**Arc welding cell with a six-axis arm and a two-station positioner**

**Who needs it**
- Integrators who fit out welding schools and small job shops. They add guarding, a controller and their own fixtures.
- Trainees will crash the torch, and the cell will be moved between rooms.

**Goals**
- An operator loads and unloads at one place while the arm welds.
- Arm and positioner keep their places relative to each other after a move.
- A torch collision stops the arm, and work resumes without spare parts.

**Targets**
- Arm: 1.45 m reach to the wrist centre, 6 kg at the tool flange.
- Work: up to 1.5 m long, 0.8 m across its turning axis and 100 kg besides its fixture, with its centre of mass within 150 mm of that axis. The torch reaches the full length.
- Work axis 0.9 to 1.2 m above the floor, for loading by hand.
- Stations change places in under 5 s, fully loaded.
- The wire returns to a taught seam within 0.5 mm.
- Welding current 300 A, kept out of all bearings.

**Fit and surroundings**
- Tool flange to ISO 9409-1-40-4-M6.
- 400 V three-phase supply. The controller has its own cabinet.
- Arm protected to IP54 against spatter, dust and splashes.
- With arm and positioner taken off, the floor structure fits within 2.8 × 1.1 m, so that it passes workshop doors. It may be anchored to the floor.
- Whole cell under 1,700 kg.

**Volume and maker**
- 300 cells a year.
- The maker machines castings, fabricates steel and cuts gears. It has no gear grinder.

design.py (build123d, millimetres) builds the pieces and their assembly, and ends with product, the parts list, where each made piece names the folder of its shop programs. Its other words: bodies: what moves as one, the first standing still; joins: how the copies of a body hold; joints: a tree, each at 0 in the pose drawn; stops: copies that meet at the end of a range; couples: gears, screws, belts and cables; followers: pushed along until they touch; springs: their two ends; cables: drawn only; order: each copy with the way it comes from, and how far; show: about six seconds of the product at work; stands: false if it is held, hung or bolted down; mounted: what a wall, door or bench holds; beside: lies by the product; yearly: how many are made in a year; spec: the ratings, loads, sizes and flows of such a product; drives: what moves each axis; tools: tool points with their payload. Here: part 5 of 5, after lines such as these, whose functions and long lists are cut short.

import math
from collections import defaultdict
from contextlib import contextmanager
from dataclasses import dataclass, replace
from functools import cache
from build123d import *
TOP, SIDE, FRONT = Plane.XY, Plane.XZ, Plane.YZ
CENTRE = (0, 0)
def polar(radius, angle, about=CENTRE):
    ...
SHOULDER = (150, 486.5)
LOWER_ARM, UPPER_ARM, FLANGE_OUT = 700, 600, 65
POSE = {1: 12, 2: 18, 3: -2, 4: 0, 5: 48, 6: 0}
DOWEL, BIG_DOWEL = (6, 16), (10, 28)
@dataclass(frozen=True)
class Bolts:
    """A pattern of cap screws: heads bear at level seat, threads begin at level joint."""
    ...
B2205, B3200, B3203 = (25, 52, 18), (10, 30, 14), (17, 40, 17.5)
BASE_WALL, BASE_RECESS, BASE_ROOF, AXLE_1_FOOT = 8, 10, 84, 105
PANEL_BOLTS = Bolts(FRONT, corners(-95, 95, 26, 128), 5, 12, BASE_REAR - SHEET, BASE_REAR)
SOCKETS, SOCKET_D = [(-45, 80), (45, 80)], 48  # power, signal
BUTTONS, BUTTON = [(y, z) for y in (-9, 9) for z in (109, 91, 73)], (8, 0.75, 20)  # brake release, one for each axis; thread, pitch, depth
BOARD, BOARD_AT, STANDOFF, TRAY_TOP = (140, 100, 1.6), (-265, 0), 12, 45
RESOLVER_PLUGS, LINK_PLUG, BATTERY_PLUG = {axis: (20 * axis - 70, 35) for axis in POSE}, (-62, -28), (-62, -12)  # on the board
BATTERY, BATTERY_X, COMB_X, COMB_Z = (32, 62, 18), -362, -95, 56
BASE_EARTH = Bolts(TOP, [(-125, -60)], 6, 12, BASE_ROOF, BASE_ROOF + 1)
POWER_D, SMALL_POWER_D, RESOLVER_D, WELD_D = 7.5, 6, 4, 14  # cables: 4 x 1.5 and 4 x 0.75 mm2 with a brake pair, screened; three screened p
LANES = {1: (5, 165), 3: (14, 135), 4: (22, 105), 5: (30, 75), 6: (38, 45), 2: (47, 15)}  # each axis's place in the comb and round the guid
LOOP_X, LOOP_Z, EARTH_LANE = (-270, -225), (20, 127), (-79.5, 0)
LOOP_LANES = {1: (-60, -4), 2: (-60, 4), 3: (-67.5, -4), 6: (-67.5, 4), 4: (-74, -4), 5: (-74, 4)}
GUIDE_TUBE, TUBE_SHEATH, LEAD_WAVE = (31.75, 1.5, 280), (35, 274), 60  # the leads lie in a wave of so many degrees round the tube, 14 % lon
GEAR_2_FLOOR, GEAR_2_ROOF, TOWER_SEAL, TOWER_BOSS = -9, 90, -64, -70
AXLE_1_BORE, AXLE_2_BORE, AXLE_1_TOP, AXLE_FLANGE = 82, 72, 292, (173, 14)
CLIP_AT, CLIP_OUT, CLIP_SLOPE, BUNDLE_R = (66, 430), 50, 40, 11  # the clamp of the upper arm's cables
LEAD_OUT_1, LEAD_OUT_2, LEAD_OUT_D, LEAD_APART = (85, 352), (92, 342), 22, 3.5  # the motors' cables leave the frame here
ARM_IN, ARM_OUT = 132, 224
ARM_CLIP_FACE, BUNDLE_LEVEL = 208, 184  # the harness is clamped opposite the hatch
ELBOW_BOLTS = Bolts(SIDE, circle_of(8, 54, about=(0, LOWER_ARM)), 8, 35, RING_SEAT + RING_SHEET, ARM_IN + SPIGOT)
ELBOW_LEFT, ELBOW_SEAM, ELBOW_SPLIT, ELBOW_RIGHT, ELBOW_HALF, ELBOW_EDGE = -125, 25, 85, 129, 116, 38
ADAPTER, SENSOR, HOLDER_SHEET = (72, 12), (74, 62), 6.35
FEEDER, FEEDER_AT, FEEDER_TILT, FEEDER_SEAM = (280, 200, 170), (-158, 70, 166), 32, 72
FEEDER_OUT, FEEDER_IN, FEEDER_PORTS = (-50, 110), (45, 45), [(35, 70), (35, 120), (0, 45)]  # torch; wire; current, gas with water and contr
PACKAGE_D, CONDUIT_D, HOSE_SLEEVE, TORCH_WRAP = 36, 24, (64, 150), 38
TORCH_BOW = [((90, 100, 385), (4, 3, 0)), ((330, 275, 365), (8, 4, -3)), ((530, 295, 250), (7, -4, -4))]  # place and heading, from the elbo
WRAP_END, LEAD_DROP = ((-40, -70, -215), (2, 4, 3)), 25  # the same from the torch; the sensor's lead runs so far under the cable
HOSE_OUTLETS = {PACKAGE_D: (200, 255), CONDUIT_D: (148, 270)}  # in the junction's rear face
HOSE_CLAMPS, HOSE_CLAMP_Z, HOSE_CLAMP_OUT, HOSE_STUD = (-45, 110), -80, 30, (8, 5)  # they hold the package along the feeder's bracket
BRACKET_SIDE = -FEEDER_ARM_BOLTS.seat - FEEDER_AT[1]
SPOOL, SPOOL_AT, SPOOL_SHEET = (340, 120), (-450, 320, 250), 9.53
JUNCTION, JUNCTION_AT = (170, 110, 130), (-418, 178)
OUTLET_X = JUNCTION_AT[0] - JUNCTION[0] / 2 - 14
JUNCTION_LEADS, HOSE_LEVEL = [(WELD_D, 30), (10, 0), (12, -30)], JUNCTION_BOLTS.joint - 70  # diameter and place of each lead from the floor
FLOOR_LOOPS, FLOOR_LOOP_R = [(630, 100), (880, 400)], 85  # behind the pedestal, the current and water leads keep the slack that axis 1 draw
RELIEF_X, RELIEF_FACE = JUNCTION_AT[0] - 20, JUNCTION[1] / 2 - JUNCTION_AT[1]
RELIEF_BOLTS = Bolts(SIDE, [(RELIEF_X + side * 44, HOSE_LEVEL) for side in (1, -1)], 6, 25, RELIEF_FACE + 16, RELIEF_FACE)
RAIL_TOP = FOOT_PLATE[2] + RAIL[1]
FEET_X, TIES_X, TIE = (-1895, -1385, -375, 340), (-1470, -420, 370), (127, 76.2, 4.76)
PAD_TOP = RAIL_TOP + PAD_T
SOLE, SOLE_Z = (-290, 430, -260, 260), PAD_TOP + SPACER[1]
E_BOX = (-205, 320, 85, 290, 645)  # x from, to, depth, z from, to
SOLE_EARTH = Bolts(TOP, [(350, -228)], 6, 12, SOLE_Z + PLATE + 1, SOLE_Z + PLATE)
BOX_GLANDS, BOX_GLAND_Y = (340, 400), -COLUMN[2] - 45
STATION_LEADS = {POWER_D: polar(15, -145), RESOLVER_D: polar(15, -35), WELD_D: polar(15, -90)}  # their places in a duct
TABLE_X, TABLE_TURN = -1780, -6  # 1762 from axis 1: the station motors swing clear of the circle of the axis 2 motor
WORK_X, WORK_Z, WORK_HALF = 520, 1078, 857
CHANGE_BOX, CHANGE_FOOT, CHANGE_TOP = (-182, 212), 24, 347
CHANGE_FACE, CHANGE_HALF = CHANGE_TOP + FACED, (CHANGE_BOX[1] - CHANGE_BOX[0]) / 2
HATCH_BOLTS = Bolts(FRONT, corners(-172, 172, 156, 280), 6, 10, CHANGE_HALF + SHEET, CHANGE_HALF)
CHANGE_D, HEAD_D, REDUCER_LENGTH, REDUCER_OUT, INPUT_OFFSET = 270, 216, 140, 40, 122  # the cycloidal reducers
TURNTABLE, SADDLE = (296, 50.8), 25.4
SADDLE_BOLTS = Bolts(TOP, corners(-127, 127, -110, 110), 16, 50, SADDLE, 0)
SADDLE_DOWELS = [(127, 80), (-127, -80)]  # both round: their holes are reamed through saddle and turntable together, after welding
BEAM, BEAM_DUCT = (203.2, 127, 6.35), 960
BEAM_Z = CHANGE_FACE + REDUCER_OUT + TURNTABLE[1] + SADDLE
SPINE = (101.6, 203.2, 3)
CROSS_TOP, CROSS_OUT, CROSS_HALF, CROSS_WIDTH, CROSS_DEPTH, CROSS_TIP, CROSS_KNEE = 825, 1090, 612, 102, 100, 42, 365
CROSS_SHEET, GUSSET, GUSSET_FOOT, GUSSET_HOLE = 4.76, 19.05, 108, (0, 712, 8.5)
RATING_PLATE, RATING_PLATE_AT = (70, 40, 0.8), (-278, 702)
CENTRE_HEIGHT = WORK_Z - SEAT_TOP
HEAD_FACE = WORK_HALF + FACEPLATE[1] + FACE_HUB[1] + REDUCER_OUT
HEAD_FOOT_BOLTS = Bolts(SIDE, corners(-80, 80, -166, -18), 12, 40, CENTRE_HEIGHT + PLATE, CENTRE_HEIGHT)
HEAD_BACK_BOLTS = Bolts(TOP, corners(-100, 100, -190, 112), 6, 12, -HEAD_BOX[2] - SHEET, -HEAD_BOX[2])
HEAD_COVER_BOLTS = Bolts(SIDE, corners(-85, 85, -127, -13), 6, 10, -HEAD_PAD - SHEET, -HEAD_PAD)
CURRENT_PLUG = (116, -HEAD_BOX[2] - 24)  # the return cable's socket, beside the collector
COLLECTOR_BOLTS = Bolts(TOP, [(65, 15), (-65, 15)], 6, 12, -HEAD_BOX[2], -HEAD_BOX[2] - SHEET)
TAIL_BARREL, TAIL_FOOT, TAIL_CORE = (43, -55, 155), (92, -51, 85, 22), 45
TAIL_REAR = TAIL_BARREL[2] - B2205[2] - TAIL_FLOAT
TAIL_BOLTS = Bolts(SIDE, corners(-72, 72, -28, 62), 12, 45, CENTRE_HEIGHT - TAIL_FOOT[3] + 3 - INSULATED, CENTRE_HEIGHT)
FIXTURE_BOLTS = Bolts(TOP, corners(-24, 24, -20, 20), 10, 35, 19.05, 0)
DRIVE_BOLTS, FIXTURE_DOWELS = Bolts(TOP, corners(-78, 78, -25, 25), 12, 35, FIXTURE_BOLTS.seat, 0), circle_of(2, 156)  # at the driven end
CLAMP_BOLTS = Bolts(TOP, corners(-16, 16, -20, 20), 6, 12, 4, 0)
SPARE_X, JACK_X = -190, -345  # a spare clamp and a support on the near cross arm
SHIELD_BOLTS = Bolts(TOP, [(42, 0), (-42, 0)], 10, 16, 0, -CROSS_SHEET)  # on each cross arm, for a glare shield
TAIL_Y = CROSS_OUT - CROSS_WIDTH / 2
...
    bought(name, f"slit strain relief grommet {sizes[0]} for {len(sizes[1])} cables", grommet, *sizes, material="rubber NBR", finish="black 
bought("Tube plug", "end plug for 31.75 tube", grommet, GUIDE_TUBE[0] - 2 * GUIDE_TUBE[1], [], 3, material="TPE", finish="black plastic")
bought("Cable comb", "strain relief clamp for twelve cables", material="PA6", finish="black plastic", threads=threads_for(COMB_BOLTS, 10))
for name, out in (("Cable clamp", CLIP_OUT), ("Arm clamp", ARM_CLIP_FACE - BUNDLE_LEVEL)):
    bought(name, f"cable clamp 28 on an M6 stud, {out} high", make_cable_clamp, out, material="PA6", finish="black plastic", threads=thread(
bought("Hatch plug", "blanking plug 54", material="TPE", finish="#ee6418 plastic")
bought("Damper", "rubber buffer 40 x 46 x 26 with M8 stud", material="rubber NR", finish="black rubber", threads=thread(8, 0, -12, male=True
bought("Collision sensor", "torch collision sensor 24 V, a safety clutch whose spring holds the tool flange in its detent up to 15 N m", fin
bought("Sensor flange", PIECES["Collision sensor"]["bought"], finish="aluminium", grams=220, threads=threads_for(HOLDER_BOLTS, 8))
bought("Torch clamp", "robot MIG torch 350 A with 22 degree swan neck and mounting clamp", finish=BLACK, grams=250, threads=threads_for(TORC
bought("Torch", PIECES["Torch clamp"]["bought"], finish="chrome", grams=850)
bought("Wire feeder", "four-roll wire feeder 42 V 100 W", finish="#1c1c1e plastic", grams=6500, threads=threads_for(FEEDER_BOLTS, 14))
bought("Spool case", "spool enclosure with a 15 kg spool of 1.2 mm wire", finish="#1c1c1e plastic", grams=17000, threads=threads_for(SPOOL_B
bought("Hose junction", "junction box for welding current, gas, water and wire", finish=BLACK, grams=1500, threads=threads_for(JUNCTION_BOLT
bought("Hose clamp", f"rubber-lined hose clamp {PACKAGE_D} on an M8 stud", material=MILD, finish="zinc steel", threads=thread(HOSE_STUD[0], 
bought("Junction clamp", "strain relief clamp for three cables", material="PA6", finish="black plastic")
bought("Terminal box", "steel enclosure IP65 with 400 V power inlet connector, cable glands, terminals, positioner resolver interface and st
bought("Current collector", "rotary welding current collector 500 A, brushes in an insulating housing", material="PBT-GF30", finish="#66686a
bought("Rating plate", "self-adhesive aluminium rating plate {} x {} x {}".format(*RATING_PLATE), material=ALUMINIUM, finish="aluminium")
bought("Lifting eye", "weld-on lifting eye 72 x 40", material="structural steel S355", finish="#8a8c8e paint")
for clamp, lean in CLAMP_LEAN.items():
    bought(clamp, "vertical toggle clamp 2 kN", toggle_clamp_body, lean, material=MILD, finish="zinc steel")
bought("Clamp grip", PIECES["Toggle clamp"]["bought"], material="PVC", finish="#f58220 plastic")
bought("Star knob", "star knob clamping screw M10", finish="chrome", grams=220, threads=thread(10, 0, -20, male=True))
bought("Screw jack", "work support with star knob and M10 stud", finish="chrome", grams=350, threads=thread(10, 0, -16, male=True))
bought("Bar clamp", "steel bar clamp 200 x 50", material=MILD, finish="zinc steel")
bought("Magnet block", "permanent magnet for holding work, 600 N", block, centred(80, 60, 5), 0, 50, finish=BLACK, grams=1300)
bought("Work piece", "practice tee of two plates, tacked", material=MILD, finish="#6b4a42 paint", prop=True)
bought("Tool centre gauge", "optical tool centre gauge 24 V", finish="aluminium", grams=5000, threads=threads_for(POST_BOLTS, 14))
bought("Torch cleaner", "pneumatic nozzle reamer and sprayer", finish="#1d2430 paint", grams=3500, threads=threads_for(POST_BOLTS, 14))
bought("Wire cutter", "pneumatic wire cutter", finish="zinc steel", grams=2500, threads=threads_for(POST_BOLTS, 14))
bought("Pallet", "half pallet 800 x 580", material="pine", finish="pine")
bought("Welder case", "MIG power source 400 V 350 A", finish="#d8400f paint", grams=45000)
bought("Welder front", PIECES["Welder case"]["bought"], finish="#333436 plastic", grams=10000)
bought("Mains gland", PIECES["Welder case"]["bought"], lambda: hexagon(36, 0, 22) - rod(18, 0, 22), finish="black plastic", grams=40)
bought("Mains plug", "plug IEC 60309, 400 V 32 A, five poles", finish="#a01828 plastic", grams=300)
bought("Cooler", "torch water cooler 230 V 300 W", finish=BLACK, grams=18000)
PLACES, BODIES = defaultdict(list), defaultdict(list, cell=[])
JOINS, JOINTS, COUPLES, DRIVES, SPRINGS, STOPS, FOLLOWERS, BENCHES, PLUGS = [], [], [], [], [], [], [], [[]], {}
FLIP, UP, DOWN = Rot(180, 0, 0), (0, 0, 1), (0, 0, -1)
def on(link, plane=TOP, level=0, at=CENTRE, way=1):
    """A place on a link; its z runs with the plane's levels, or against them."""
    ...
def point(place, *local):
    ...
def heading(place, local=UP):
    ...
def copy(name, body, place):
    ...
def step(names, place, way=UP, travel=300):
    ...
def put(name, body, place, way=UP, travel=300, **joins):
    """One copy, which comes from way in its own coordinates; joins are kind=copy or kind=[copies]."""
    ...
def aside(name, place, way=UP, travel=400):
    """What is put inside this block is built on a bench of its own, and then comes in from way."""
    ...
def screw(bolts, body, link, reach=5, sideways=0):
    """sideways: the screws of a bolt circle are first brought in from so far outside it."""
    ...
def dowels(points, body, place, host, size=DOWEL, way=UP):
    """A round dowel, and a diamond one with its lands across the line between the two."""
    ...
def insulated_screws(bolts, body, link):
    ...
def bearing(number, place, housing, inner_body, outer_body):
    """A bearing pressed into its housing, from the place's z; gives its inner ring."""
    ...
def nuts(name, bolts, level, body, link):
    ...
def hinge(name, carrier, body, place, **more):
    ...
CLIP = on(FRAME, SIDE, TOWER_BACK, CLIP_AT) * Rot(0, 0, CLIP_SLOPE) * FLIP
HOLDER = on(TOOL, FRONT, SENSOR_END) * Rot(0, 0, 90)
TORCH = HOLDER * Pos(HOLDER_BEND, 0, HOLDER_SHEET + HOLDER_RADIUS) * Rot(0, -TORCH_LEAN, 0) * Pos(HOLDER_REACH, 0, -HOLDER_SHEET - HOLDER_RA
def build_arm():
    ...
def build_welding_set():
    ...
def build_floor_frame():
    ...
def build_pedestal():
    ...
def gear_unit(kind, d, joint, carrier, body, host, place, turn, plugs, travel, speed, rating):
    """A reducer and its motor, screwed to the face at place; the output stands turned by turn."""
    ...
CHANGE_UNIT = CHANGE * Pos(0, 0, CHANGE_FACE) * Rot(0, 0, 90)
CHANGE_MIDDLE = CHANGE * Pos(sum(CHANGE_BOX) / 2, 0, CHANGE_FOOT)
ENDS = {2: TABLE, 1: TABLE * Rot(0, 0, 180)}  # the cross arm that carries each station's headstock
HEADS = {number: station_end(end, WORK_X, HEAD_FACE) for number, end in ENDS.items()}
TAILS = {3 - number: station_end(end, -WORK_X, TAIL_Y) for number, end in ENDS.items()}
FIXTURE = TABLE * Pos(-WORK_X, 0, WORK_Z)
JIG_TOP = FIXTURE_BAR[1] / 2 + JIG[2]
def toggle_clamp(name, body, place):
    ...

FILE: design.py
def build_positioner():
    gear_unit("Change", CHANGE_D, "station change", "cell", "table", "Change lid-1", CHANGE_UNIT, TABLE_TURN - 90, 90, [-2, 186], 55, 980)
    hub = TABLE * Pos(0, 0, CHANGE_FACE)
    with aside("turntable", hub):
        table = put("Turntable", "table", hub)
        dowels(TURN_DOWELS, "table", lambda p: on(hub, TOP, REDUCER_OUT, p, -1), table, BIG_DOWEL)
        for p in SADDLE_DOWELS:
            put("Big dowel", "table", on(hub, TOP, REDUCER_OUT + TURNTABLE[1] - BIG_DOWEL[1] / 2, p), travel=BIG_DOWEL[1] + 8, press=table)
    screw(TURN_BOLTS, "table", hub)
    slope = math.degrees(math.atan2(CROSS_DEPTH - CROSS_TIP, CROSS_HALF - CROSS_KNEE))
    with aside("beam", WORLD):
        saddle = put("Saddle", "table", TABLE * Pos(0, 0, BEAM_Z - SADDLE))
        beam = put("Beam", "table", on(TABLE, SIDE, 0, (0, BEAM_Z + BEAM[1] / 2)), (0, 1, 0), weld=saddle)
        spine = put("Spine", "table", on(TABLE, SIDE, 0, (0, BEAM_Z + BEAM[1] + SPINE[1] / 2)), (0, 1, 0), weld=beam)
        for number, end in ENDS.items():
            middle = end * Pos(0, -TAIL_Y, CROSS_TOP)
            gusset = put("Gusset", "table", on(end, SIDE, BEAM_HALF), weld=beam)
            arm = put("Cross arm", "table", middle, weld=[gusset, spine])
            for turn in (0, 180):
                put("Cross arm floor", "table", middle * Rot(0, 0, turn) * Pos(CROSS_KNEE, 0, 3 - CROSS_DEPTH) * Rot(0, -slope, 0), DOWN, weld=arm)
            for name, place in (("Headstock seat", HEADS[number]), ("Tailstock seat", TAILS[3 - number])):
                put(name, "table", on(place, SIDE, CENTRE_HEIGHT), DOWN, weld=arm)
            put("Lifting eye", "table", middle * Pos(180, 0), weld=arm)
            screw(SHIELD_BOLTS, "table", middle)
            for p in SHIELD_BOLTS.points:
                nut = copy("Nut M10", "table", on(middle, TOP, -CROSS_SHEET, p, -1))
                BENCHES[-1].append({"put": [nut], "path": [heading(middle, (0, 0, -CROSS_DEPTH - 20)), heading(middle, Vector(p).normalized() * CROSS_HALF)]})
        for end in ENDS.values():
            put("Station grommet", "table", on(end, FRONT, BEAM[0] / 2, (-BEAM_DUCT, BEAM_Z + BEAM[1] / 2)), travel=30, press=beam)
        put("Beam grommet", "table", TABLE * Pos(0, 0, BEAM_Z) * FLIP, travel=60, press=beam)
    screw(SADDLE_BOLTS, "table", TABLE * Pos(0, 0, BEAM_Z - SADDLE))
    put("Rating plate", "table", on(ENDS[2], SIDE, BEAM_HALF + GUSSET, RATING_PLATE_AT), travel=30, glue="Gusset-1")
    put("Change hatch", "cell", on(CHANGE_MIDDLE, FRONT, CHANGE_HALF), travel=60)
    screw(HATCH_BOLTS, "cell", CHANGE_MIDDLE)
    for number in (1, 2):
        station, head, tail = f"station {number}", HEADS[number], TAILS[number]
        put("Headstock shim", "table", on(head, SIDE, CENTRE_HEIGHT), DOWN)
        box = put("Headstock", "table", head, (0, 1, 0))
        screw(HEAD_FOOT_BOLTS, "table", head)
        gear_unit("Head", HEAD_D, station, "table", station, box, head, 0, 0, [-360, 360], 150, 490)
        put("Hub insulator", station, head)
        with aside(f"{station} hub", head):
            put("Current shaft", station, head, DOWN, press=put("Faceplate hub", station, head))
        insulated_screws(HUB_BOLTS, station, head)
        put("Faceplate", station, head)
        screw(FACE_BOLTS, station, head)
        with aside(f"{station} collector", head, DOWN):
            put("Headstock back", "table", head)
            put("Current collector", "table", head, DOWN)
            screw(COLLECTOR_BOLTS, "table", head)
        screw(HEAD_BACK_BOLTS, "table", head)
        put("Headstock cover", "table", on(head, SIDE, HEAD_COVER_BOLTS.seat), DOWN)
        screw(HEAD_COVER_BOLTS, "table", head)
        spindle = station if number == 1 else "tail spindle 2"
        put("Tailstock insulator", "table", on(tail, SIDE, CENTRE_HEIGHT), DOWN)
        stock = put("Tailstock", "table", tail, (0, 1, 0))
        insulated_screws(TAIL_BOLTS, "table", tail)
        bearing("2205", tail * Pos(0, 0, TAIL_BARREL[2] - B2205[2]), stock, spindle, "table")
        put("Tail spindle", spindle, tail)
        put("Spindle washer", spindle, tail * Pos(0, 0, TAIL_REAR) * FLIP)
        screw(Bolts(TOP, [CENTRE], 10, 20, TAIL_REAR - 2.5, TAIL_REAR), spindle, tail, 200)
        put("End cap 52", "table", tail * Pos(0, 0, TAIL_BARREL[1]), DOWN, press=stock)
    hinge("tail spindle 2", "table", "tail spindle 2", TAILS[2])


def build_fixture():
    body, faces = "station 1", [HEADS[1] * Pos(0, 0, HEAD_FACE - WORK_HALF), TAILS[1] * Pos(0, 0, TAIL_Y - WORK_HALF)]
    near, work = (FIXTURE * Pos(0, y, JIG_TOP) for y in JIG_Y[:2])
    bar_x = FIXTURE_HALF - 31
    with aside("fixture", WORLD):
        end = put("Fixture end", body, faces[0])
        bars = [put("Fixture bar", body, on(FIXTURE, SIDE, 0, (side * bar_x, 0)), weld=end) for side in (1, -1)]
        put("Fixture end", body, faces[1], DOWN, weld=bars)
        plates = [put("Jig plate", body, FIXTURE * Pos(0, y, JIG_TOP - JIG[2]), weld=bars) for y in JIG_Y]
    dowels(FIXTURE_DOWELS, body, lambda p: on(faces[0], at=p, way=-1), end, BIG_DOWEL, DOWN)
    for bolts, face in zip((DRIVE_BOLTS, FIXTURE_BOLTS), faces):
        screw(bolts, body, face)
    step([copy("Jig strip", body, near * Pos(*p)) for p in STRIP_AT], near)
    screw(Bolts(TOP, KNOB_AT[1:], 10, 20, STRIP[2], 0), body, near)
    put("Work piece", body, work)
    step([copy("Star knob", body, place) for place in (near * Pos(*KNOB_AT[0], STRIP[2]), *[work * Pos(*p, WORK[3]) for p in KNOB_AT[:2]])], work)
    toggle_clamp("Toggle clamp", body, work * Pos(*CLAMP_AT))
    screw(CLAMP_BOLTS, body, work * Pos(*CLAMP_AT))
    put("Magnet block", body, work * Pos(120, -135), magnet=plates[1])
    put("Bar clamp", body, FIXTURE * Pos(-bar_x, -95), (-1, 0, 0), clamp=bars[1])
    spare, jack = (TABLE * Pos(x, -TAIL_Y, CROSS_TOP) for x in (SPARE_X, JACK_X))
    toggle_clamp("Open toggle clamp", "table", spare)
    screw(replace(CLAMP_BOLTS, length=16), "table", spare)
    nuts("Nut M6", CLAMP_BOLTS, -CROSS_SHEET, "table", spare)
    put("Screw jack", "table", jack)
    put("Nut M10", "table", on(jack, TOP, -CROSS_SHEET, way=-1), travel=120)


def build_surroundings():
    at = Pos(*POST_AT, POST_FOOT[1])
    foot = put("Post foot", "cell", Pos(*POST_AT))
    post = put("Post", "cell", at * Pos(0, 0, POST[2] / 2), weld=foot)
    for turn in range(0, 360, 90):
        put("Post rib", "cell", at * Rot(0, 0, turn) * Pos(POST[0] / 2, 3.175) * SIDE.location, (1, 0, 0), 100, weld=[foot, post])
    top = at * Pos(0, 0, POST[2] - POST_BOLTS.seat)
    put("Post head", "cell", at * Pos(0, 0, POST[2]), weld=post)
    for name, p in POST_TOOLS.items():
        put(name, "cell", top * Pos(*p))
        screw(POST_BOLTS, "cell", top * Pos(*p))
    (length, height), half = SCREEN, SCREEN_TUBE[0] / 2
    middle = Pos(SCREEN_AT[0] + length / 2, SCREEN_AT[1], height / 2)
    low = put("Screen rail", "cell", on(middle, FRONT, 0, (0, half - height / 2)), (0, 1, 0))
    stiles = [put("Screen stile", "cell", middle * Pos(side * (length / 2 - half), 0), weld=low) for side in (1, -1)]
    high = put("Screen rail", "cell", on(middle, FRONT, 0, (0, height / 2 - half)), (0, 1, 0), weld=stiles)
    put("Screen sheet", "cell", on(middle, SIDE, -half, way=-1), weld=[low, high])
    put("Pallet", "cell", Pos(*PALLET_AT))
    step([copy("Welder case", "cell", POWER_SOURCE), copy("Welder front", "cell", POWER_SOURCE), copy("Mains gland", "cell", on(POWER_SOURCE, FRONT, WELDER[0], MAINS_IN))], WORLD)
    JOINS.append(["Welder case-1", "Pallet-1", "rests"])
    put("Mains plug", "cell", Pos(*MAINS_PLUG_AT, PALLET[2]), rests="Pallet-1")
    put("Cooler", "cell", Pos(*COOLER_AT))


build_floor_frame()
build_pedestal()
build_positioner()
build_fixture()
build_arm()
build_welding_set()
build_surroundings()

# ======== Cables
CABLES = []


def via(body, link, *points):
    return [[body, point(link, *p)] for p in points]


def end(body, link, at, way):
    """A point where the cable runs along way."""
    return [[body, point(link, *at), heading(link, way)]]


def cable(d, *stretches, finish="black rubber"):
    CABLES.append(dict(d=d, finish=finish, through=sum(stretches, [])))


def plug(joint, which, run=20):
    """Into a motor's power plug (0) or resolver plug (1)."""
    body, place = PLUGS[joint][which]
    return end(body, place, (run, 0, 0), (-1, 0, 0)) * bool(run) + end(body, place, (0, 0, 0), (-1, 0, 0))


BOARD_TOP, SOCKET_END = TRAY_TOP + STANDOFF + BOARD[2], PANEL_BOLTS.seat + 16


def board_plug(at, way):
    return end("cell", BASE * Pos(*BOARD_AT), (*at, BOARD_TOP), way)


def service_loop(y, nest):
    """A lead's S beside the tray; nest: how far above the middle of its lane it comes in."""
    (rear, front), (low, high) = LOOP_X, LOOP_Z
    r = (high - low) / 4
    run = [(rear - 10, high + nest, (1, 0, 0)), (front, high + nest, (1, 0, 0)), (front + r + nest, high - r, DOWN), (front, high - 2 * r - nest, (-1, 0, 0)),
           (rear, high - 2 * r - nest, (-1, 0, 0)), (rear - r + nest, low + r, DOWN), (rear, low + nest, (1, 0, 0)), (front, low + nest, (1, 0, 0))]
    return [p for x, z, way in run for p in end("cell", BASE, (x, y, z), way)]


def arm_lead(axis, which):
    """Power from the socket, or the resolver's pairs from the board, up through the hollow axles to one motor."""
    side = (-1, 1)[which]
    lane, angle = (side * size for size in LANES[axis])
    gap = polar(27, angle)
    if which:
        x, y = RESOLVER_PLUGS[axis]
        loop = [(-186, 82), (-174, 94), (-186, 106), (-275, 106), (-287, 118), (-275, 130), (-175, 130), (-156, 112), (-150, 72)]  # 260 of slack to draw the tray out
        route = board_plug((x, y), UP) + via("cell", BASE, (BOARD_AT[0] + x + 14, (y + lane) / 2, BOARD_TOP + 21), *[(u, lane, z) for u, z in loop])
    else:
        y, z = polar(12, 60 * axis, SOCKETS[0])
        route = end("cell", BASE, (SOCKET_END, y, z), (1, 0, 0)) + service_loop(*LOOP_LANES[axis])
    route += end("cell", BASE, (COMB_X - 10, lane, COMB_Z), (1, 0, 0)) + end("cell", BASE, (gap[0] - 36, lane, COMB_Z), (1, 0, 0))
    wave = [(*polar(27, angle + POSE[1] * k / 8 + LEAD_WAVE * math.sin(k * math.pi / 4)), BASE_ROOF + 8 + (AXLE_1_TOP + 2 - BASE_ROOF) * k / 8) for k in range(1, 8)]
    route += end("cell", BASE, (*gap, BASE_ROOF + 8), UP) + via("cell", BASE, *wave) + end("frame", FRAME, (*gap, AXLE_1_TOP + 10), UP)
    if axis == 1:
        y, z = LEAD_OUT_1[0] + LEAD_APART * side, LEAD_OUT_1[1]
        route += via("frame", FRAME, (-24, 30 + 4 * side, 346)) + end("frame", FRAME, (-56, y, z), (-1, 0, 0)) + end("frame", FRAME, (-80, y, z), (-1, 0, 0))
        return route + via("frame", FRAME, (-160 + 10 * side, 108, 400), (-196 + 13 * side, 112, 480)) + plug("axis 1", which, 14)
    if axis == 2:
        y, z = LEAD_OUT_2[0] + LEAD_APART * side, LEAD_OUT_2[1]
        route += via("frame", FRAME, (27, 32 + 4 * side, 332 - 4 * side)) + end("frame", FRAME, (78, y, z), (1, 0, 0)) + end("frame", FRAME, (106, y, z), (1, 0, 0))
        return route + via("frame", FRAME, (150, 122 + 5 * side, 352), (200 - 10 * side, 175, 380)) + plug("axis 2", which, 12)
    u, v = polar(BUNDLE_R, 90 * axis + 45 * which)
    x, z, left, right = SHOULDER[0] + u, SHOULDER[1] + v, (0, 1, 0), (0, -1, 0)
    route += via("frame", FRAME, (-8 + u, 30, 352 + v), (5 + u, 70, 365 + v)) + end("frame", CLIP, (-10, u, CLIP_OUT + v), (1, 0, 0)) + end("frame", CLIP, (40, u, CLIP_OUT + v), (1, 0, 0)) + end("frame", FRAME, (x, -TOWER_SEAL, z), right)
    route += end("lower arm", ARM, (u, -ARM_IN, v), right) + end("lower arm", ARM, (u, v - BUNDLE_LEVEL, 70), UP) + end("lower arm", ARM, (u, v - BUNDLE_LEVEL, LOWER_ARM - 55), UP)
    route += end("lower arm", ARM, (u, -ELBOW_BOLTS.seat, LOWER_ARM - v), left) + end("elbow", HOUSE, (u, -ELBOW_SEAM, -v), left)
    under_hood = {3: [(-18, 48, 18 + 4 * side), (-52, 86, 42 + 9 * side)], 4: [(8 * side, 25, 14), (-6 + 4 * side, 62 - 7 * side, 22)],
                  5: [(-22, 4 - 7 * side, -2), (-52, 14 - 7 * side, -6)], 6: [(-24, 8 + 7 * side, 6), (-52, 14 + 7 * side, 6)]}
    return route + via("elbow", HOUSE, *under_hood[axis]) + plug(f"axis {axis}", which, 0)


def to_change_box(lane):
    """From under the pedestal's sole, along the floor between the rails."""
    return via("cell", WORLD, (60 - lane, -240, PAD_TOP + 18), (35 - lane, -165, PAD_TOP + 16), (-lane, -80, RAIL_TOP - 10)) + [p for x in (-250, -900, TABLE_X + CHANGE_BOX[1] - 20) for p in end("cell", WORLD, (x, lane + 90, 8), (-1, 0, 0))]


def to_headstock(number, lane, d):
    """Up through the hollow reducer, and along the beam to one of its ends."""
    (x, y), middle, arm = STATION_LEADS[d], BEAM_Z + BEAM[1] / 2, ENDS[number]
    route = to_change_box(lane) + via("cell", CHANGE, (40, lane + 80, 30)) + end("cell", arm, (x, y, CHANGE_FACE - REDUCER_LENGTH - 20), UP) + end("table", arm, (x, y, BEAM_Z + 12), UP)
    route += end("table", arm, (x - 20, -140, middle + y), (0, -1, 0)) + end("table", arm, (x - 20, 120 - BEAM_DUCT, middle + y), (0, -1, 0))
    return route + [p for out in (-11, 4) for p in end("table", arm, (BEAM[0] / 2 + out, x - BEAM_DUCT, middle + y), (1, 0, 0))] + via("table", arm, (300 + x, -BEAM_DUCT - 20, 620 + y), (410 + x, -CROSS_OUT - 5, 690))


def cable_tie(body, place, half_x, half_y, r):
    """A tie about place's z, round a section with corners of radius r."""
    bends = [((half_x - r) * u, (half_y - r) * v) for u, v in ((1, 1), (-1, 1), (-1, -1), (1, -1))]
    loop = [end(body, place, (*polar(r, 90 * k + turn, at), 0), (*polar(1, 90 * k + turn + 90), 0)) for k, at in enumerate(bends) for turn in (5, 85)]
    cable(3, *loop, loop[0], finish="white plastic")


def hang_hoses():
    """The hose package and the wire conduit stand in a free bow behind the arm, which straightens as axes 2 and 3 reach out."""
    feeder, forward = HOUSE * FEED, (1, 0, 0)
    sleeve = FRAME * Plane((-740, -140, 960), z_dir=(13, 4, 7)).location  # binds the two; the bow's depth
    cable(HOSE_SLEEVE[0], *[end("frame", sleeve, (0, 0, z), UP) for z in (0, HOSE_SLEEVE[1])])
    cable_tie("frame", sleeve * Pos(0, 0, HOSE_SLEEVE[1] - 8), *[HOSE_SLEEVE[0] / 2] * 3)
    bows = {PACKAGE_D: [(-760, 40, 450), (-965, -185, 720)], CONDUIT_D: [(-740, -25, 445), (-945, -235, 730)]}
    y, mouth = BRACKET_SIDE + HOSE_CLAMP_OUT, HOSE_CLAMPS[1] + 60
    tops = {PACKAGE_D: [(x, y, HOSE_CLAMP_Z) for x in (HOSE_CLAMPS[0] - 10, mouth)], CONDUIT_D: [(-FEEDER[0] / 2 - 16, *FEEDER_IN)]}
    for (d, at), side in zip(HOSE_OUTLETS.items(), (-1, 1)):
        cable(d, end("frame", FRAME, (OUTLET_X, *at), (-1, 0, 0)), via("frame", FRAME, *bows[d]), *[end("frame", sleeve, (side * (30 - d / 2), 0, z), UP) for z in (0, HOSE_SLEEVE[1])],
              *[end("elbow", feeder, p, forward) for p in tops[d]])
    for port, side in zip(FEEDER_PORTS, (1, -1)):  # the package's leads turn up into the feeder's front
        low = HOSE_CLAMP_Z + 8 * side
        cable(WELD_D, end("elbow", feeder, (mouth, y, low), forward), end("elbow", feeder, (mouth + (port[1] - low) / 2, (y + port[0]) / 2, (low + port[1]) / 2), (0, port[0] - y, port[1] - low)),
              end("elbow", feeder, (FEEDER[0] / 2 + 14, *port), (-1, 0, 0)))


def wire_cell():
    for axis in POSE:
        for which in (0, 1):
            cable(lead_size(axis, which), arm_lead(axis, which))
    cable(8, end("cell", BASE, (SOCKET_END, *SOCKETS[1]), (1, 0, 0)), via("cell", BASE, (-345, 12, 92)), board_plug(LINK_PLUG, DOWN))
    cable(3, end("cell", BASE, (BATTERY_X + 8, BATTERY_PLUG[1], TRAY_TOP + BATTERY[2]), UP), via("cell", BASE, (-341, BATTERY_PLUG[1], 76)), board_plug(BATTERY_PLUG, DOWN))
    for k, at in enumerate(BUTTONS):  # two cores each: the release supply, and that axis's brake core
        pin, reach = polar(6, 60 * k, SOCKETS[0]), 22 + 4 * k
        cable(3, end("cell", BASE, (PANEL_BOLTS.seat + BUTTON[2], *at), (1, 0, 0)), via("cell", BASE, (SOCKET_END + reach, (at[0] + pin[0]) / 2, (at[1] + pin[1]) / 2)), end("cell", BASE, (SOCKET_END, *pin), (-1, 0, 0)))
    box_floor, lanes = (BOX_GLAND_Y, E_BOX[3]), iter(range(-50, 60, 15))
    for bolts, link, start in ((BASE_EARTH, BASE, end("cell", BASE, (SOCKET_END, *SOCKETS[0]), (1, 0, 0)) + service_loop(*EARTH_LANE)),
                               (SOLE_EARTH, WORLD, end("cell", WORLD, (210, *box_floor), DOWN))):
        cable(4, start, end("cell", on(link, TOP, bolts.joint, bolts.points[0], -bolts.way), (-16, 0, 3.6), (1, 0, 0)), finish="#8db52a plastic")
    for joint in ("station change", "station 1", "station 2"):
        for which, d in enumerate((POWER_D, RESOLVER_D)):
            lane = next(lanes)
            start = end("cell", WORLD, (150 - lane, *box_floor), DOWN) + via("cell", WORLD, (115 - lane, -285, SOLE_Z + 15))
            if joint == "station change":
                cable(d, start, to_change_box(lane), via("cell", CHANGE, (120, 70 + 8 * which, 10), (15, 45 + 8 * which, 25)), plug(joint, which))
            else:
                number = int(joint[-1])
                cable(d, start, to_headstock(number, lane, d), via("table", ENDS[number], (395 + 10 * which, -1190, 780), (385, -1262, 905 + 20 * which)), plug(joint, which))
    front, sockets = WELDER_AT[0] - 14, [(WELDER_AT[1] + WELDER[1] - 48, PALLET[2] + z) for z in WELDER_SOCKETS]
    for number in ENDS:  # the welding current's return, from the box's bus bar to the collectors
        lane = next(lanes)
        start = end("cell", WORLD, (140 - lane, *box_floor), DOWN) + via("cell", WORLD, (105 - lane, -290, SOLE_Z + 15))
        cable(WELD_D, start, to_headstock(number, lane, WELD_D), via("table", HEADS[number], (128, -250, -215)), end("table", HEADS[number], (CURRENT_PLUG[0], -60, CURRENT_PLUG[1]), (0, 1, 0)))
    from_welder = [end("cell", WORLD, (front, *p), (-1, 0, 0)) for p in sockets]
    into_box = [end("cell", WORLD, (E_BOX[1] + 10, BOX_GLAND_Y, z), (-1, 0, 0)) for z in BOX_GLANDS]
    cable(WELD_D, from_welder[0], via("cell", WORLD, (830, -500, 70), (720, -600, 8), (500, -849, 8), (239, -861, 8), (170, -677, 8), (417, -504, 8), (600, -400, 10), (540, -260, 260)), into_box[0])
    cable(6, end("cell", Pos(*POST_AT), (-95, 42, POST[2] + 80), (0, 1, 0)), end("cell", WORLD, (-160, -740, 800), DOWN), *[end("cell", Pos(*POST_AT), (*POST_LEAD, z), DOWN) for z in POST_TIES[1:]],
          via("cell", WORLD, (-160, -740, 22), (-259, -638, 4), (-317, -490, 4), (-180, -440, 4), (-60, -520, 4), (-160, -590, 10), (-200, -510, 10), (0, -440, 10), (244, -470, 4), (430, -400, 110), (420, -270, 360)), into_box[1], finish="white plastic")
    for z in POST_TIES:
        cable_tie("cell", Pos(POST_AT[0] - 3, POST_AT[1], z), POST[0] / 2 + 4.5, POST[0] / 2 + 1.5, 9)
    for a, b in ((-70, 0), (-120, -195)):  # from the cleaner's valve block: the gauge's lead and the cutter's air
        post = Pos(*POST_AT, POST[2] + 70)
        cable(6, end("cell", post, (a, 41, 0), (0, 1, 0)), via("cell", post, ((a + b) / 2, 80, -8)), end("cell", post, (b, 41, 0), (0, -1, 0)))
    current_slack, water_slack = ([(*polar(FLOOR_LOOP_R, 90 + way * angle, at), 8) for angle in range(-90, 91, 45)] for at, way in zip(FLOOR_LOOPS, (-1, 1)))
    routes = ((from_welder[1], [(840, -440, 90), (640, -438, 8), (575, -334, 8), *current_slack]), (from_welder[2], [(870, -440, 200), (900, -300, 20), (1033, -194, 6), (892, -103, 6)]),
              (end("cell", Pos(*COOLER_AT), (0, 60, 280), (-1, 0, 0)), [(1600, 360, 80), (1316, 120, 7), (1116, 86, 7), *water_slack, (770, 80, 8)]))  # current; control with gas; water both ways
    for (d, y), (start, floor) in zip(JUNCTION_LEADS, routes):
        cable(d, start, via("cell", WORLD, *floor, (660, -150 - y, 90), (570, -60 - y, 560)), via("frame", FRAME, (-500 - y, 30, 110), (JUNCTION_AT[0] - 35 - y, 45, HOSE_LEVEL - 20)),
              *[end("frame", FRAME, (RELIEF_X - y, -level, HOSE_LEVEL), (0, 1, 0)) for level in (RELIEF_BOLTS.seat + 2, RELIEF_FACE)])
    cable(12, *[end("frame", FRAME, (SPOOL_AT[0] + 90, y, HOSE_LEVEL), (0, -1, 0)) for y in (SPOOL_AT[1], JUNCTION_AT[1] + JUNCTION[1] / 2)])  # the wire's conduit from the spool
    hang_hoses()
    *bow, crest = (end("elbow", HOUSE, at, way) for at, way in TORCH_BOW)
    wrapped = crest + end("torch", TORCH, *WRAP_END)
    cable(30, end("elbow", HOUSE * FEED, (FEEDER[0] / 2 + 22, *FEEDER_OUT), (1, 0, 0)), *bow, wrapped, end("torch", TORCH, (0, 0, -80), UP))
    cable(TORCH_WRAP, wrapped)  # guards the torch's cable where it can rub on the arm; its spiral
    for body, at, way in (wrapped[0], wrapped[-1]):
        cable_tie(body, Plane(tuple(at), z_dir=tuple(way)).location, *[TORCH_WRAP / 2] * 3)
    cable(5, end("elbow", HOUSE * FEED, (FEEDER[0] / 2 + 14, *FEEDER_PORTS[2]), (1, 0, 0)), *[end("elbow", HOUSE * Pos(0, 0, -LEAD_DROP), at, way) for at, way in TORCH_BOW],
          end("torch", TORCH * Pos(-LEAD_DROP, 0), *WRAP_END), via("flange", HOLDER, (105, 15, -70)), end("flange", HOLDER, (SENSOR[0] / 2, 0, -35), (-1, 0, 0)))
    top = PALLET[2] + WELDER[2] + 26
    cable(8, end("cell", POWER_SOURCE, (WELDER[0], 330, 120), (1, 0, 0)), via("cell", WORLD, (1545, -450, 195), (1590, -315, 150), (1635, -200, 20), (1800, 200, 6)), end("cell", Pos(*COOLER_AT), (120, 0, 50), (0, 1, 0)))  # the cooler's supply
    cable(18, *[end("cell", POWER_SOURCE, (WELDER[0] + out, *MAINS_IN), (1, 0, 0)) for out in (0, 24)], via("cell", WORLD, (1555, -590, 560), (1480, -500, top + 10), (1200, -540, top), (1080, -700, top), (1200, -880, top), (1380, -930, top + 5), (1520, -780, top + 15),
          (1440, -600, top + 25), (1280, -650, top + 20), (1380, -820, top + 24), (1480, -850, top - 10)), end("cell", Pos(*MAINS_PLUG_AT), (0, 0, PALLET[2] + 175), DOWN))


wire_cell()

def copies(name):
    piece = MODELS[name]()
    return [place * piece for place in PLACES[name]]


def arm_at(*angles):
    return {f"axis {number}": angle for number, angle in zip(POSE, angles)}


if __name__ == "__main__":
    assembly = Compound(children=[
        *copies("Base"),  # Base
        *copies("Frame"),  # Frame
        *copies("Gear pan"),  # Gear pan
        *copies("Wrist housing"),  # Wrist housing
        *copies("Headstock"),  # Headstock
        *copies("Tailstock"),  # Tailstock
        *copies("Shoulder gear cover"),  # Shoulder gear cover
        *copies("Side cover"),  # Side cover
        *copies("Lower arm"),  # Lower arm
        *copies("Elbow housing"),  # Elbow housing
        *copies("Elbow gear cover"),  # Elbow gear cover
        *copies("Elbow hood"),  # Elbow hood
        *copies("Elbow nose"),  # Elbow nose
        *copies("Arm tube"),  # Arm tube
        *copies("Arm cap"),  # Arm cap
        *copies("Wrist cover"),  # Wrist cover
        *copies("Motor angle"),  # Motor angle
        *copies("Torch adapter"),  # Torch adapter
        *copies("Motor pulley 5"),  # Motor pulley 5
        *copies("Motor pulley 6"),  # Motor pulley 6
        *copies("Shaft pulley 5"),  # Shaft pulley 5
        *copies("Shaft pulley 6"),  # Shaft pulley 6
        *copies("Main lay wheel"),  # Main lay wheel
        *copies("Elbow lay wheel"),  # Elbow lay wheel
        *copies("Roll lay wheel"),  # Roll lay wheel
        *copies("Centre gear 5"),  # Centre gear 5
        *copies("Centre gear 6"),  # Centre gear 6
        *copies("Side gear"),  # Side gear
        *copies("Tool flange"),  # Tool flange
        *copies("Cross shaft"),  # Cross shaft
        *copies("Tilt trunnion"),  # Tilt trunnion
        *copies("Mitre shaft"),  # Mitre shaft
        *copies("Outer shaft"),  # Outer shaft
        *copies("Inner shaft"),  # Inner shaft
        *copies("Main wheel"),  # Main wheel
        *copies("Elbow wheel"),  # Elbow wheel
        *copies("Roll wheel"),  # Roll wheel
        *copies("Main lay shaft"),  # Main lay shaft
        *copies("Elbow lay shaft"),  # Elbow lay shaft
        *copies("Roll lay shaft"),  # Roll lay shaft
        *copies("Main pinion"),  # Main pinion
        *copies("Small pinion"),  # Small pinion
        *copies("Axle 1"),  # Axle 1
        *copies("Axle 2"),  # Axle 2
        *copies("Axle 3"),  # Axle 3
        *copies("Tail spindle"),  # Tail spindle
        *copies("Faceplate hub"),  # Faceplate hub
        *copies("Gear spacer"),  # Gear spacer
        *copies("Mitre spacer"),  # Mitre spacer
        *copies("Tilt housing"),  # Tilt housing
        *copies("Tube spindle"),  # Tube spindle
        *copies("Seal sleeve 1"),  # Seal sleeve 1
        *copies("Seal sleeve 2"),  # Seal sleeve 2
        *copies("Seal sleeve 3"),  # Seal sleeve 3
        *copies("Axle collar 2"),  # Axle collar 2
        *copies("Axle collar 3"),  # Axle collar 3
        *copies("Spindle collar"),  # Spindle collar
        *copies("Shoulder ring"),  # Shoulder ring
        *copies("Elbow ring"),  # Elbow ring
        *copies("Stop dog"),  # Stop dog
        *copies("Hub insulator"),  # Hub insulator
        *copies("Tailstock insulator"),  # Tailstock insulator
        *copies("Main spring"),  # Main spring
        *copies("Elbow spring"),  # Elbow spring
        *copies("Roll spring"),  # Roll spring
        *copies("Current shaft"),  # Current shaft
        *copies("Measurement board"),  # Measurement board
        *copies("Bottom plate"),  # Bottom plate
        *copies("Guide tube"),  # Guide tube
        *copies("Connector plate"),  # Connector plate
        *copies("Board tray"),  # Board tray
        *copies("Torch holder"),  # Torch holder
        *copies("Headstock shim"),  # Headstock shim
        *copies("Bearing retainer"),  # Bearing retainer
        *copies("Backing ring"),  # Backing ring
        *copies("Jig plate"),  # Jig plate
        *copies("Fixture end"),  # Fixture end
        *copies("Faceplate"),  # Faceplate
        *copies("Feeder bracket"),  # Feeder bracket
        *copies("Spool bracket"),  # Spool bracket
        *copies("Rail"),  # Rail
        *copies("Rail cap"),  # Rail cap
        *copies("Tie"),  # Tie
        *copies("Floor foot"),  # Floor foot
        *copies("Deck plate"),  # Deck plate
        *copies("Pedestal pad"),  # Pedestal pad
        *copies("Pedestal spacer"),  # Pedestal spacer
        *copies("Pedestal sole"),  # Pedestal sole
        *copies("Pedestal shell"),  # Pedestal shell
        *copies("Pedestal top"),  # Pedestal top
        *copies("Screen rail"),  # Screen rail
        *copies("Screen stile"),  # Screen stile
        *copies("Screen sheet"),  # Screen sheet
        *copies("Change shell"),  # Change shell
        *copies("Hatch shell"),  # Hatch shell
        *copies("Change hatch"),  # Change hatch
        *copies("Change lid"),  # Change lid
        *copies("Turntable"),  # Turntable
        *copies("Saddle"),  # Saddle
        *copies("Beam"),  # Beam
        *copies("Gusset"),  # Gusset
        *copies("Cross arm"),  # Cross arm
        *copies("Cross arm floor"),  # Cross arm floor
        *copies("Headstock seat"),  # Headstock seat
        *copies("Tailstock seat"),  # Tailstock seat
        *copies("Post foot"),  # Post foot
        *copies("Post"),  # Post
        *copies("Post rib"),  # Post rib
        *copies("Spine"),  # Spine
        *copies("Headstock back"),  # Headstock back
        *copies("Headstock cover"),  # Headstock cover
        *copies("Fixture bar"),  # Fixture bar
        *copies("Jig strip"),  # Jig strip
        *copies("Post head"),  # Post head
        *copies("Bearing 71928 inner"),  # Bearing 71928 inner
        *copies("Bearing 71928 outer"),  # Bearing 71928 outer
        *copies("Bearing 71922 inner"),  # Bearing 71922 inner
        *copies("Bearing 71922 outer"),  # Bearing 71922 outer
        *copies("Bearing 71919 inner"),  # Bearing 71919 inner
        *copies("Bearing 71919 outer"),  # Bearing 71919 outer
        *copies("Bearing 71914 inner"),  # Bearing 71914 inner
        *copies("Bearing 71914 outer"),  # Bearing 71914 outer
        *copies("Bearing 71912 inner"),  # Bearing 71912 inner
        *copies("Bearing 71912 outer"),  # Bearing 71912 outer
        *copies("Bearing 71908 inner"),  # Bearing 71908 inner
        *copies("Bearing 71908 outer"),  # Bearing 71908 outer
        *copies("Bearing 61922 inner"),  # Bearing 61922 inner
        *copies("Bearing 61922 outer"),  # Bearing 61922 outer
        *copies("Bearing 3200 inner"),  # Bearing 3200 inner
        *copies("Bearing 3200 outer"),  # Bearing 3200 outer
        *copies("Bearing 3203 inner"),  # Bearing 3203 inner
        *copies("Bearing 3203 outer"),  # Bearing 3203 outer
        *copies("Bearing 2205 inner"),  # Bearing 2205 inner
        *copies("Bearing 2205 outer"),  # Bearing 2205 outer
        *copies("Bearing 689 inner"),  # Bearing 689 inner
        *copies("Bearing 689 outer"),  # Bearing 689 outer
        *copies("Bearing 6001 inner"),  # Bearing 6001 inner
        *copies("Bearing 6001 outer"),  # Bearing 6001 outer
        *copies("Bearing 6802 inner"),  # Bearing 6802 inner
        *copies("Bearing 6802 outer"),  # Bearing 6802 outer
        *copies("Bearing 6803 inner"),  # Bearing 6803 inner
        *copies("Bearing 6803 outer"),  # Bearing 6803 outer
        *copies("Bearing 6902 inner"),  # Bearing 6902 inner
        *copies("Bearing 6902 outer"),  # Bearing 6902 outer
        *copies("Shim 140"),  # Shim 140
        *copies("Shim 110"),  # Shim 110
        *copies("Shim 70"),  # Shim 70
        *copies("Shim 40"),  # Shim 40
        *copies("Shim 17"),  # Shim 17
        *copies("Shim 15"),  # Shim 15
        *copies("Shim 12"),  # Shim 12
        *copies("Shim 10"),  # Shim 10
        *copies("Lip seal 160"),  # Lip seal 160
        *copies("Lip seal 125"),  # Lip seal 125
        *copies("Lip seal 110"),  # Lip seal 110
        *copies("Lip seal 82"),  # Lip seal 82
        *copies("Lip seal 70"),  # Lip seal 70
        *copies("Lip seal 78"),  # Lip seal 78
        *copies("Lip seal 45"),  # Lip seal 45
        *copies("Lip seal 80"),  # Lip seal 80
        *copies("Lip seal 20"),  # Lip seal 20
        *copies("Needle bearing 17"),  # Needle bearing 17
        *copies("Needle bearing 12"),  # Needle bearing 12
        *copies("Needle bearing 10"),  # Needle bearing 10
        *copies("Thrust ball 10"),  # Thrust ball 10
        *copies("Preload screw M10"),  # Preload screw M10
        *copies("Thrust ball 6"),  # Thrust ball 6
        *copies("Preload screw M6"),  # Preload screw M6
        *copies("Main motor stator"),  # Main motor stator
        *copies("Main motor rotor"),  # Main motor rotor
        *copies("Main motor brake"),  # Main motor brake
        *copies("Main motor resolver"),  # Main motor resolver
        *copies("Elbow motor stator"),  # Elbow motor stator
        *copies("Elbow motor rotor"),  # Elbow motor rotor
        *copies("Elbow motor brake"),  # Elbow motor brake
        *copies("Elbow motor resolver"),  # Elbow motor resolver
        *copies("Wrist motor stator"),  # Wrist motor stator
        *copies("Wrist motor rotor"),  # Wrist motor rotor
        *copies("Wrist motor brake"),  # Wrist motor brake
        *copies("Wrist motor resolver"),  # Wrist motor resolver
        *copies("Flange motor stator"),  # Flange motor stator
        *copies("Flange motor rotor"),  # Flange motor rotor
        *copies("Flange motor brake"),  # Flange motor brake
        *copies("Flange motor resolver"),  # Flange motor resolver
        *copies("Positioner motor stator"),  # Positioner motor stator
        *copies("Positioner motor rotor"),  # Positioner motor rotor
        *copies("Positioner motor brake"),  # Positioner motor brake
        *copies("Positioner motor resolver"),  # Positioner motor resolver
        *copies("Change reducer case"),  # Change reducer case
        *copies("Change reducer output"),  # Change reducer output
        *copies("Change reducer input"),  # Change reducer input
        *copies("Head reducer case"),  # Head reducer case
        *copies("Head reducer output"),  # Head reducer output
        *copies("Head reducer input"),  # Head reducer input
        *copies("Hypoid pinion 5"),  # Hypoid pinion 5
        *copies("Hypoid wheel 5"),  # Hypoid wheel 5
        *copies("Hypoid pinion 6"),  # Hypoid pinion 6
        *copies("Hypoid wheel 6"),  # Hypoid wheel 6
        *copies("Mitre gear"),  # Mitre gear
        *copies("Belt"),  # Belt
        *copies("End cap 28"),  # End cap 28
        *copies("End cap 52"),  # End cap 52
        *copies("Spindle washer"),  # Spindle washer
        *copies("O-ring"),  # O-ring
        *copies("Nut M6"),  # Nut M6
        *copies("Nut M10"),  # Nut M10
        *copies("Motor nut"),  # Motor nut
        *copies("Earth lug"),  # Earth lug
        *copies("Dowel"),  # Dowel
        *copies("Diamond dowel"),  # Diamond dowel
        *copies("Big dowel"),  # Big dowel
        *copies("Big diamond dowel"),  # Big diamond dowel
        *copies("Stop pin"),  # Stop pin
        *copies("Short buffer"),  # Short buffer
        *copies("Buffer"),  # Buffer
        *copies("Base buffer"),  # Base buffer
        *copies("Dog screw"),  # Dog screw
        *copies("Guide sleeve"),  # Guide sleeve
        *copies("Insulating bush"),  # Insulating bush
        *copies("Washer M12"),  # Washer M12
        *copies("Edge guard 70"),  # Edge guard 70
        *copies("Edge guard 36"),  # Edge guard 36
        *copies("Tube sheath"),  # Tube sheath
        *copies("Brake button"),  # Brake button
        *copies("Button nut"),  # Button nut
        *copies("Zero pin"),  # Zero pin
        *copies("Oil plug"),  # Oil plug
        *copies("Standoff"),  # Standoff
        *copies("Battery pack"),  # Battery pack
        *copies("Power socket"),  # Power socket
        *copies("Signal socket"),  # Signal socket
        *copies("Power plug"),  # Power plug
        *copies("Signal plug"),  # Signal plug
        *copies("Grommet"),  # Grommet
        *copies("Station grommet"),  # Station grommet
        *copies("Beam grommet"),  # Beam grommet
        *copies("Tube plug"),  # Tube plug
        *copies("Cable comb"),  # Cable comb
        *copies("Cable clamp"),  # Cable clamp
        *copies("Arm clamp"),  # Arm clamp
        *copies("Hatch plug"),  # Hatch plug
        *copies("Damper"),  # Damper
        *copies("Collision sensor"),  # Collision sensor
        *copies("Sensor flange"),  # Sensor flange
        *copies("Torch clamp"),  # Torch clamp
        *copies("Torch"),  # Torch
        *copies("Wire feeder"),  # Wire feeder
        *copies("Spool case"),  # Spool case
        *copies("Hose junction"),  # Hose junction
        *copies("Hose clamp"),  # Hose clamp
        *copies("Junction clamp"),  # Junction clamp
        *copies("Terminal box"),  # Terminal box
        *copies("Current collector"),  # Current collector
        *copies("Rating plate"),  # Rating plate
        *copies("Lifting eye"),  # Lifting eye
        *copies("Toggle clamp"),  # Toggle clamp
        *copies("Open toggle clamp"),  # Open toggle clamp
        *copies("Clamp grip"),  # Clamp grip
        *copies("Star knob"),  # Star knob
        *copies("Screw jack"),  # Screw jack
        *copies("Bar clamp"),  # Bar clamp
        *copies("Magnet block"),  # Magnet block
        *copies("Work piece"),  # Work piece
        *copies("Tool centre gauge"),  # Tool centre gauge
        *copies("Torch cleaner"),  # Torch cleaner
        *copies("Wire cutter"),  # Wire cutter
        *copies("Pallet"),  # Pallet
        *copies("Welder case"),  # Welder case
        *copies("Welder front"),  # Welder front
        *copies("Mains gland"),  # Mains gland
        *copies("Mains plug"),  # Mains plug
        *copies("Cooler"),  # Cooler
        *copies("Screw M16x80"),  # Screw M16x80
        *copies("Screw M6x12"),  # Screw M6x12
        *copies("Screw M6x10"),  # Screw M6x10
        *copies("Screw M8x25"),  # Screw M8x25
        *copies("Screw M10x30"),  # Screw M10x30
        *copies("Screw M12x55"),  # Screw M12x55
        *copies("Screw M10x16"),  # Screw M10x16
        *copies("Screw M16x50"),  # Screw M16x50
        *copies("Screw M12x40"),  # Screw M12x40
        *copies("Screw M12x50"),  # Screw M12x50
        *copies("Screw M10x25"),  # Screw M10x25
        *copies("Screw M12x45"),  # Screw M12x45
        *copies("Screw M10x20"),  # Screw M10x20
        *copies("Screw M12x35"),  # Screw M12x35
        *copies("Screw M10x35"),  # Screw M10x35
        *copies("Screw M6x16"),  # Screw M6x16
        *copies("Screw M8x30"),  # Screw M8x30
        *copies("Screw M8x35"),  # Screw M8x35
        *copies("Screw M8x55"),  # Screw M8x55
        *copies("Screw M5x16"),  # Screw M5x16
        *copies("Screw M10x40"),  # Screw M10x40
        *copies("Screw M4x10"),  # Screw M4x10
        *copies("Screw M5x12"),  # Screw M5x12
        *copies("Screw M3x8"),  # Screw M3x8
        *copies("Screw M3x6"),  # Screw M3x6
        *copies("Screw M6x20"),  # Screw M6x20
        *copies("Screw M6x25"),  # Screw M6x25
        *copies("Screw M6x40"),  # Screw M6x40
        *copies("Screw M4x12"),  # Screw M4x12
        *copies("Screw M4x20"),  # Screw M4x20
        *copies("Screw M6x30"),  # Screw M6x30
        *copies("Screw M5x45"),  # Screw M5x45
        *copies("Screw M4x16"),  # Screw M4x16
        *copies("Screw M5x20"),  # Screw M5x20
        *copies("Screw M8x16"),  # Screw M8x16
        *copies("Screw M8x20"),  # Screw M8x20
    ])

product = {
    "name": "Arc welding cell: six-axis arm, 1.45 m and 6 kg, with a two-station positioner",
    "yearly": 300,
    "pieces": PIECES,
    "bodies": dict(BODIES),
    "joins": JOINS,
    "joints": JOINTS,  # the controller ends each range and keeps the torch off the arm
    "stops": STOPS,
    "followers": FOLLOWERS,
    "couples": COUPLES,
    "springs": SPRINGS,
    "drives": DRIVES,
    "tools": [{"on": "Tool flange-1", "at": point(TOOL, FLANGE_OUT, 0, 0), "payload_kg": 6}],
    # The controller stands in a cabinet of its own; its rails arrive at the base's two sockets and at the terminal box.
    # - Motor power, 400 V, one inverter for each axis: 10 A peak for axes 1 and 2 and the positioner's three motors (1.5 mm2),
    #   4 A for axis 3, 2.4 A for axes 4 and 5 and 1.1 A for axis 6 (0.75 mm2). Power socket or terminal box to each motor's power plug.
    # - Brakes, 24 V, 5 A in all, from the cabinet's brake relay: a pair in each power cable. They close without current.
    # - Brake release, 24 V, 2 A, on its own pins of the power socket and outside the stop chain: each of the six buttons on the
    #   connector plate lifts one brake while it is held. A diode for each brake at the relay keeps the others shut.
    # - Measuring, 24 V, 0.5 A: signal socket to the measurement board, which excites and reads the arm's six resolvers and
    #   answers on RS-485. Without the 24 V, its 7.2 V battery pulses the resolvers and goes on counting turns (0.2 mA, 18 months).
    #   The positioner's three resolvers end in the terminal box.
    # - The stop button on the terminal box and the collision sensor (24 V, through the feeder and the hose package) lie in
    #   the cabinet's stop chain, which drops the motor contactors and the brake relay. The service post takes 24 V from the box.
    # - Welding, 350 A at up to 34 V: power source, hose junction, feeder (42 V), torch, work, jig plate, fixture, faceplate,
    #   hub, current shaft, collector, bus bar, and back, all insulated from the table. The power source feeds the cooler, 230 V, and passes on the hall's shielding gas;
    #   the torch cleaner takes the hall's air.
    # - Every rail is fused at its source. Base and pedestal have an earth screw each, and each power cable earths its motor.
    "cables": CABLES,
    "order": BENCHES[0],
    "show": [
        {"move": {**arm_at(25, -25, 5, 0, -10, 0), "station change": 180 - TABLE_TURN}, "seconds": 2.4},
        {"move": {**arm_at(-23.6, 5.9, 10.4, 46.5, -18.6, -45), "station 1": -20}, "seconds": 1.1},
        {"move": arm_at(-19.5, 10.7, 14.4, 52.8, -29.3, -45), "seconds": 0.4},
        {"move": arm_at(-12.3, 10.4, 15.6, 54.9, -32.7, -45), "seconds": 0.8, "steady": True},
        {"move": arm_at(-5.3, 11.3, 14.9, 56.3, -35.3, -45), "seconds": 0.8, "steady": True},
        {"move": arm_at(-12.9, 2, 7.9, 44.4, -15, -45), "seconds": 0.4},
        {"move": {**arm_at(0, 0, 0, 0, 0, 0), "station 1": 0}, "seconds": 0.8},
    ],
    "stands": False,
    # The feet are anchored to the floor; the screen only leans on the wall
    "mounted": [*[f"Floor foot-{k + 1}" for k in range(2 * len(FEET_X))], "Post foot-1", "Screen rail-1"],
    "beside": ["Pallet-1"],
    # The arm is rated IP54 and 250 kg. Estimates: positioner 650, floor frame and pedestal 420, welding set 110, post and screen 70.
    "spec": {"grams": 1500000, "volts": 400, "ip": 54, "mates": [["Tool flange-1", "PCD 40"]]},
}
